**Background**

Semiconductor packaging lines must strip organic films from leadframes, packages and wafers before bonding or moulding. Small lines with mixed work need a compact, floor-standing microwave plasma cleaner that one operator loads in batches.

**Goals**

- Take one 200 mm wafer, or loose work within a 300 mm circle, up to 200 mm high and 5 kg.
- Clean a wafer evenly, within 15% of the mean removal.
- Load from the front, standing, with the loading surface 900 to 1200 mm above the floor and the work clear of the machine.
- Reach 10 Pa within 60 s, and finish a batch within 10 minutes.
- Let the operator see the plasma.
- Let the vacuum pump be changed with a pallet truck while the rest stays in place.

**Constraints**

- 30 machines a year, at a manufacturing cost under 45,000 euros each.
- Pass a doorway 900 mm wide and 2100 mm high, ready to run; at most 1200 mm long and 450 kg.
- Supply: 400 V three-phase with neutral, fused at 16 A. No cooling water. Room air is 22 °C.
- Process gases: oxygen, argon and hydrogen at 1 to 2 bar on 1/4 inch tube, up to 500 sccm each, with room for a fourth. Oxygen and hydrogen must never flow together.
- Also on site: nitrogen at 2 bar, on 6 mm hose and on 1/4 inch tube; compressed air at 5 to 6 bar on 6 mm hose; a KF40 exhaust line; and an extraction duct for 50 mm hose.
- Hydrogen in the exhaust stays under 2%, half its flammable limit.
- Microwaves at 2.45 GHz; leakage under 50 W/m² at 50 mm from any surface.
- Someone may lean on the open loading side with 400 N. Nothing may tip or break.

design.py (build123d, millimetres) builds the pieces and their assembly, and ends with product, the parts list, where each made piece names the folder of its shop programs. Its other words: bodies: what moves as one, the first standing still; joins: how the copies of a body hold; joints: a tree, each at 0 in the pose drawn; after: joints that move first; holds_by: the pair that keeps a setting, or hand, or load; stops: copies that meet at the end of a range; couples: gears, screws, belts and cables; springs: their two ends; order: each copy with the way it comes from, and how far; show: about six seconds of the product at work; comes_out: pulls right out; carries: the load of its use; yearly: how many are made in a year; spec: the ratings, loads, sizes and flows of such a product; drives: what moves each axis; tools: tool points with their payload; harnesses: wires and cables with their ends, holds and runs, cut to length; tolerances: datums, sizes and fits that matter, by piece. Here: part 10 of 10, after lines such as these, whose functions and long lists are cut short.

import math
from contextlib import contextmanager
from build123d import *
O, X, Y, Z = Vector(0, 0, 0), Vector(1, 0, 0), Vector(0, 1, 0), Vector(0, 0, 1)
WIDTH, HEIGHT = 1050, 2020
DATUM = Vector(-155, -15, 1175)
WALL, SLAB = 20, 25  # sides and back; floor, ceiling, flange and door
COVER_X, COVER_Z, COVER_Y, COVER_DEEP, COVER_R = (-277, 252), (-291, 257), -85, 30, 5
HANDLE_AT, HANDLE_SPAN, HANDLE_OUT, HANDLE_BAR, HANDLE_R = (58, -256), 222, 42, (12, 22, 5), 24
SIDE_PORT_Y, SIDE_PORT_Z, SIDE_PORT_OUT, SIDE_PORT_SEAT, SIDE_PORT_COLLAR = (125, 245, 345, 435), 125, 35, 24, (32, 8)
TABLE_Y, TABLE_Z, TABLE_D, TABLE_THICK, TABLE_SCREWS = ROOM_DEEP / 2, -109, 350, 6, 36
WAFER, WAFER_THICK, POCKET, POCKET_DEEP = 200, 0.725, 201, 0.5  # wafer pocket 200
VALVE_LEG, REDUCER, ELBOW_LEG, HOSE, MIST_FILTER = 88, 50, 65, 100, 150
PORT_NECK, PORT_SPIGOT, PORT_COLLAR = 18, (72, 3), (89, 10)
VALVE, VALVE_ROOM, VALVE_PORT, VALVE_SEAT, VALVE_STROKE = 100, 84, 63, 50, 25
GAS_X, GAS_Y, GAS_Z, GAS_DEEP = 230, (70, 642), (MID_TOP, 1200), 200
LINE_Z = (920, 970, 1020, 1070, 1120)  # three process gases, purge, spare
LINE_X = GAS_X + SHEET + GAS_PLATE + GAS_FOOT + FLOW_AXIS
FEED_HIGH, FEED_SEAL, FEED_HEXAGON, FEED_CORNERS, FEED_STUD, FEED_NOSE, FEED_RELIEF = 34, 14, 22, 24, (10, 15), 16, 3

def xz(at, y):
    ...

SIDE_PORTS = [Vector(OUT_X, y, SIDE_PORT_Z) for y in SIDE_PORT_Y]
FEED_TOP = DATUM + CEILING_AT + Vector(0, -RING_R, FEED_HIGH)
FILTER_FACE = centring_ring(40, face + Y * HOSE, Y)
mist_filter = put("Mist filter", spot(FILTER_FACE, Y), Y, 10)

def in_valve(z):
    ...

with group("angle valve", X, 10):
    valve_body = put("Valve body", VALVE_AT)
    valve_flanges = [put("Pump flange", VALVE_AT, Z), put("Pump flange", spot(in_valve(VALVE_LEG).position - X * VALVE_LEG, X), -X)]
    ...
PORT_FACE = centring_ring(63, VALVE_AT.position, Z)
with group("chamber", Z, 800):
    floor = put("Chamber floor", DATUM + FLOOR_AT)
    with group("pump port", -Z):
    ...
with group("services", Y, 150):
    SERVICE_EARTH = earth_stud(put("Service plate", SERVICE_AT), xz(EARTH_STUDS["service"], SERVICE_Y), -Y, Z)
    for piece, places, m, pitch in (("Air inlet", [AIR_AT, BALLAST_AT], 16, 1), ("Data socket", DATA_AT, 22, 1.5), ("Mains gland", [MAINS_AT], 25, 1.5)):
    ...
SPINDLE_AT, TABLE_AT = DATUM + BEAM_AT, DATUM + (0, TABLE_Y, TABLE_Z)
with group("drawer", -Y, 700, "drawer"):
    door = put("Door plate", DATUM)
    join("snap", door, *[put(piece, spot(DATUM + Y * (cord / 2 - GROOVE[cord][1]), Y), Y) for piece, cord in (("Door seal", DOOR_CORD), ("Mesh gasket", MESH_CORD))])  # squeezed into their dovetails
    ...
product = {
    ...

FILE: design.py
    "spec": {
        "size": [WIDTH, 800, HEIGHT],
        "grams": 400000,
        "volts": 400, "watts": 4900, "rpm": 25, "wafer": WAFER, "mbar": 0.01, "meets": ["O2 plasma", "Ar", "H2", "N2", "CF4"],
        "loads": [{"on": "Handle-1", "newtons": 400, "way": -Y, "at": DATUM + xz(HANDLE_AT, COVER_Y - HANDLE_OUT)}, {"in": "Valve cylinder-1", "bar": 6}],
        "vacuum": [floor, ceiling, left, right, back, flange, door, "Quartz window-1", "Viewport glass-1"],
        "hot": {bulkhead: 60, "Magnetron-1": 110},
        "flows": [{"of": "oxygen", "bar": 2, "in": [LINE_X, GAS_Y[1] + 10, LINE_Z[0]], "out": FEED_TOP - Z * (FEED_HIGH + SLAB / 2), "bore": 4},
                  {"of": "air", "bar": 1, "in": in_valve(PORT_NECK).position, "out": in_valve(VALVE_LEG).position - X * (VALVE_LEG - PORT_NECK),
                   "open": {"vacuum valve": VALVE_STROKE}, "shut": {"vacuum valve": 0}, "bore": 16}],  # the ring gap under the poppet, a quarter of the port
        "wetted": ["Manifold-1", "Gas tube-1", "Gas feed-1", "Gas ring-1", "Turntable-1", "Load tray-1"],
        "mates": [[port_flange, "ISO-K63 flange", PORT_FACE, -Z],
                  [valve_flanges[1], "ISO-K63 flange", in_valve(VALVE_LEG).position - X * VALVE_LEG, -X],
                  *[[stub, "KF16 flange", DATUM + port + X * SIDE_PORT_OUT, X] for stub, port in zip(stubs, SIDE_PORTS)],
                  [mist_filter, "KF40 flange", FILTER_FACE + Y * MIST_FILTER, Y],
                  ["Gas feed-1", "face seal 1/4 male", FEED_TOP, Z],
                  [table, "wafer pocket 200", TABLE_AT + Z * (TABLE_THICK - POCKET_DEEP), Z]],
    },
}
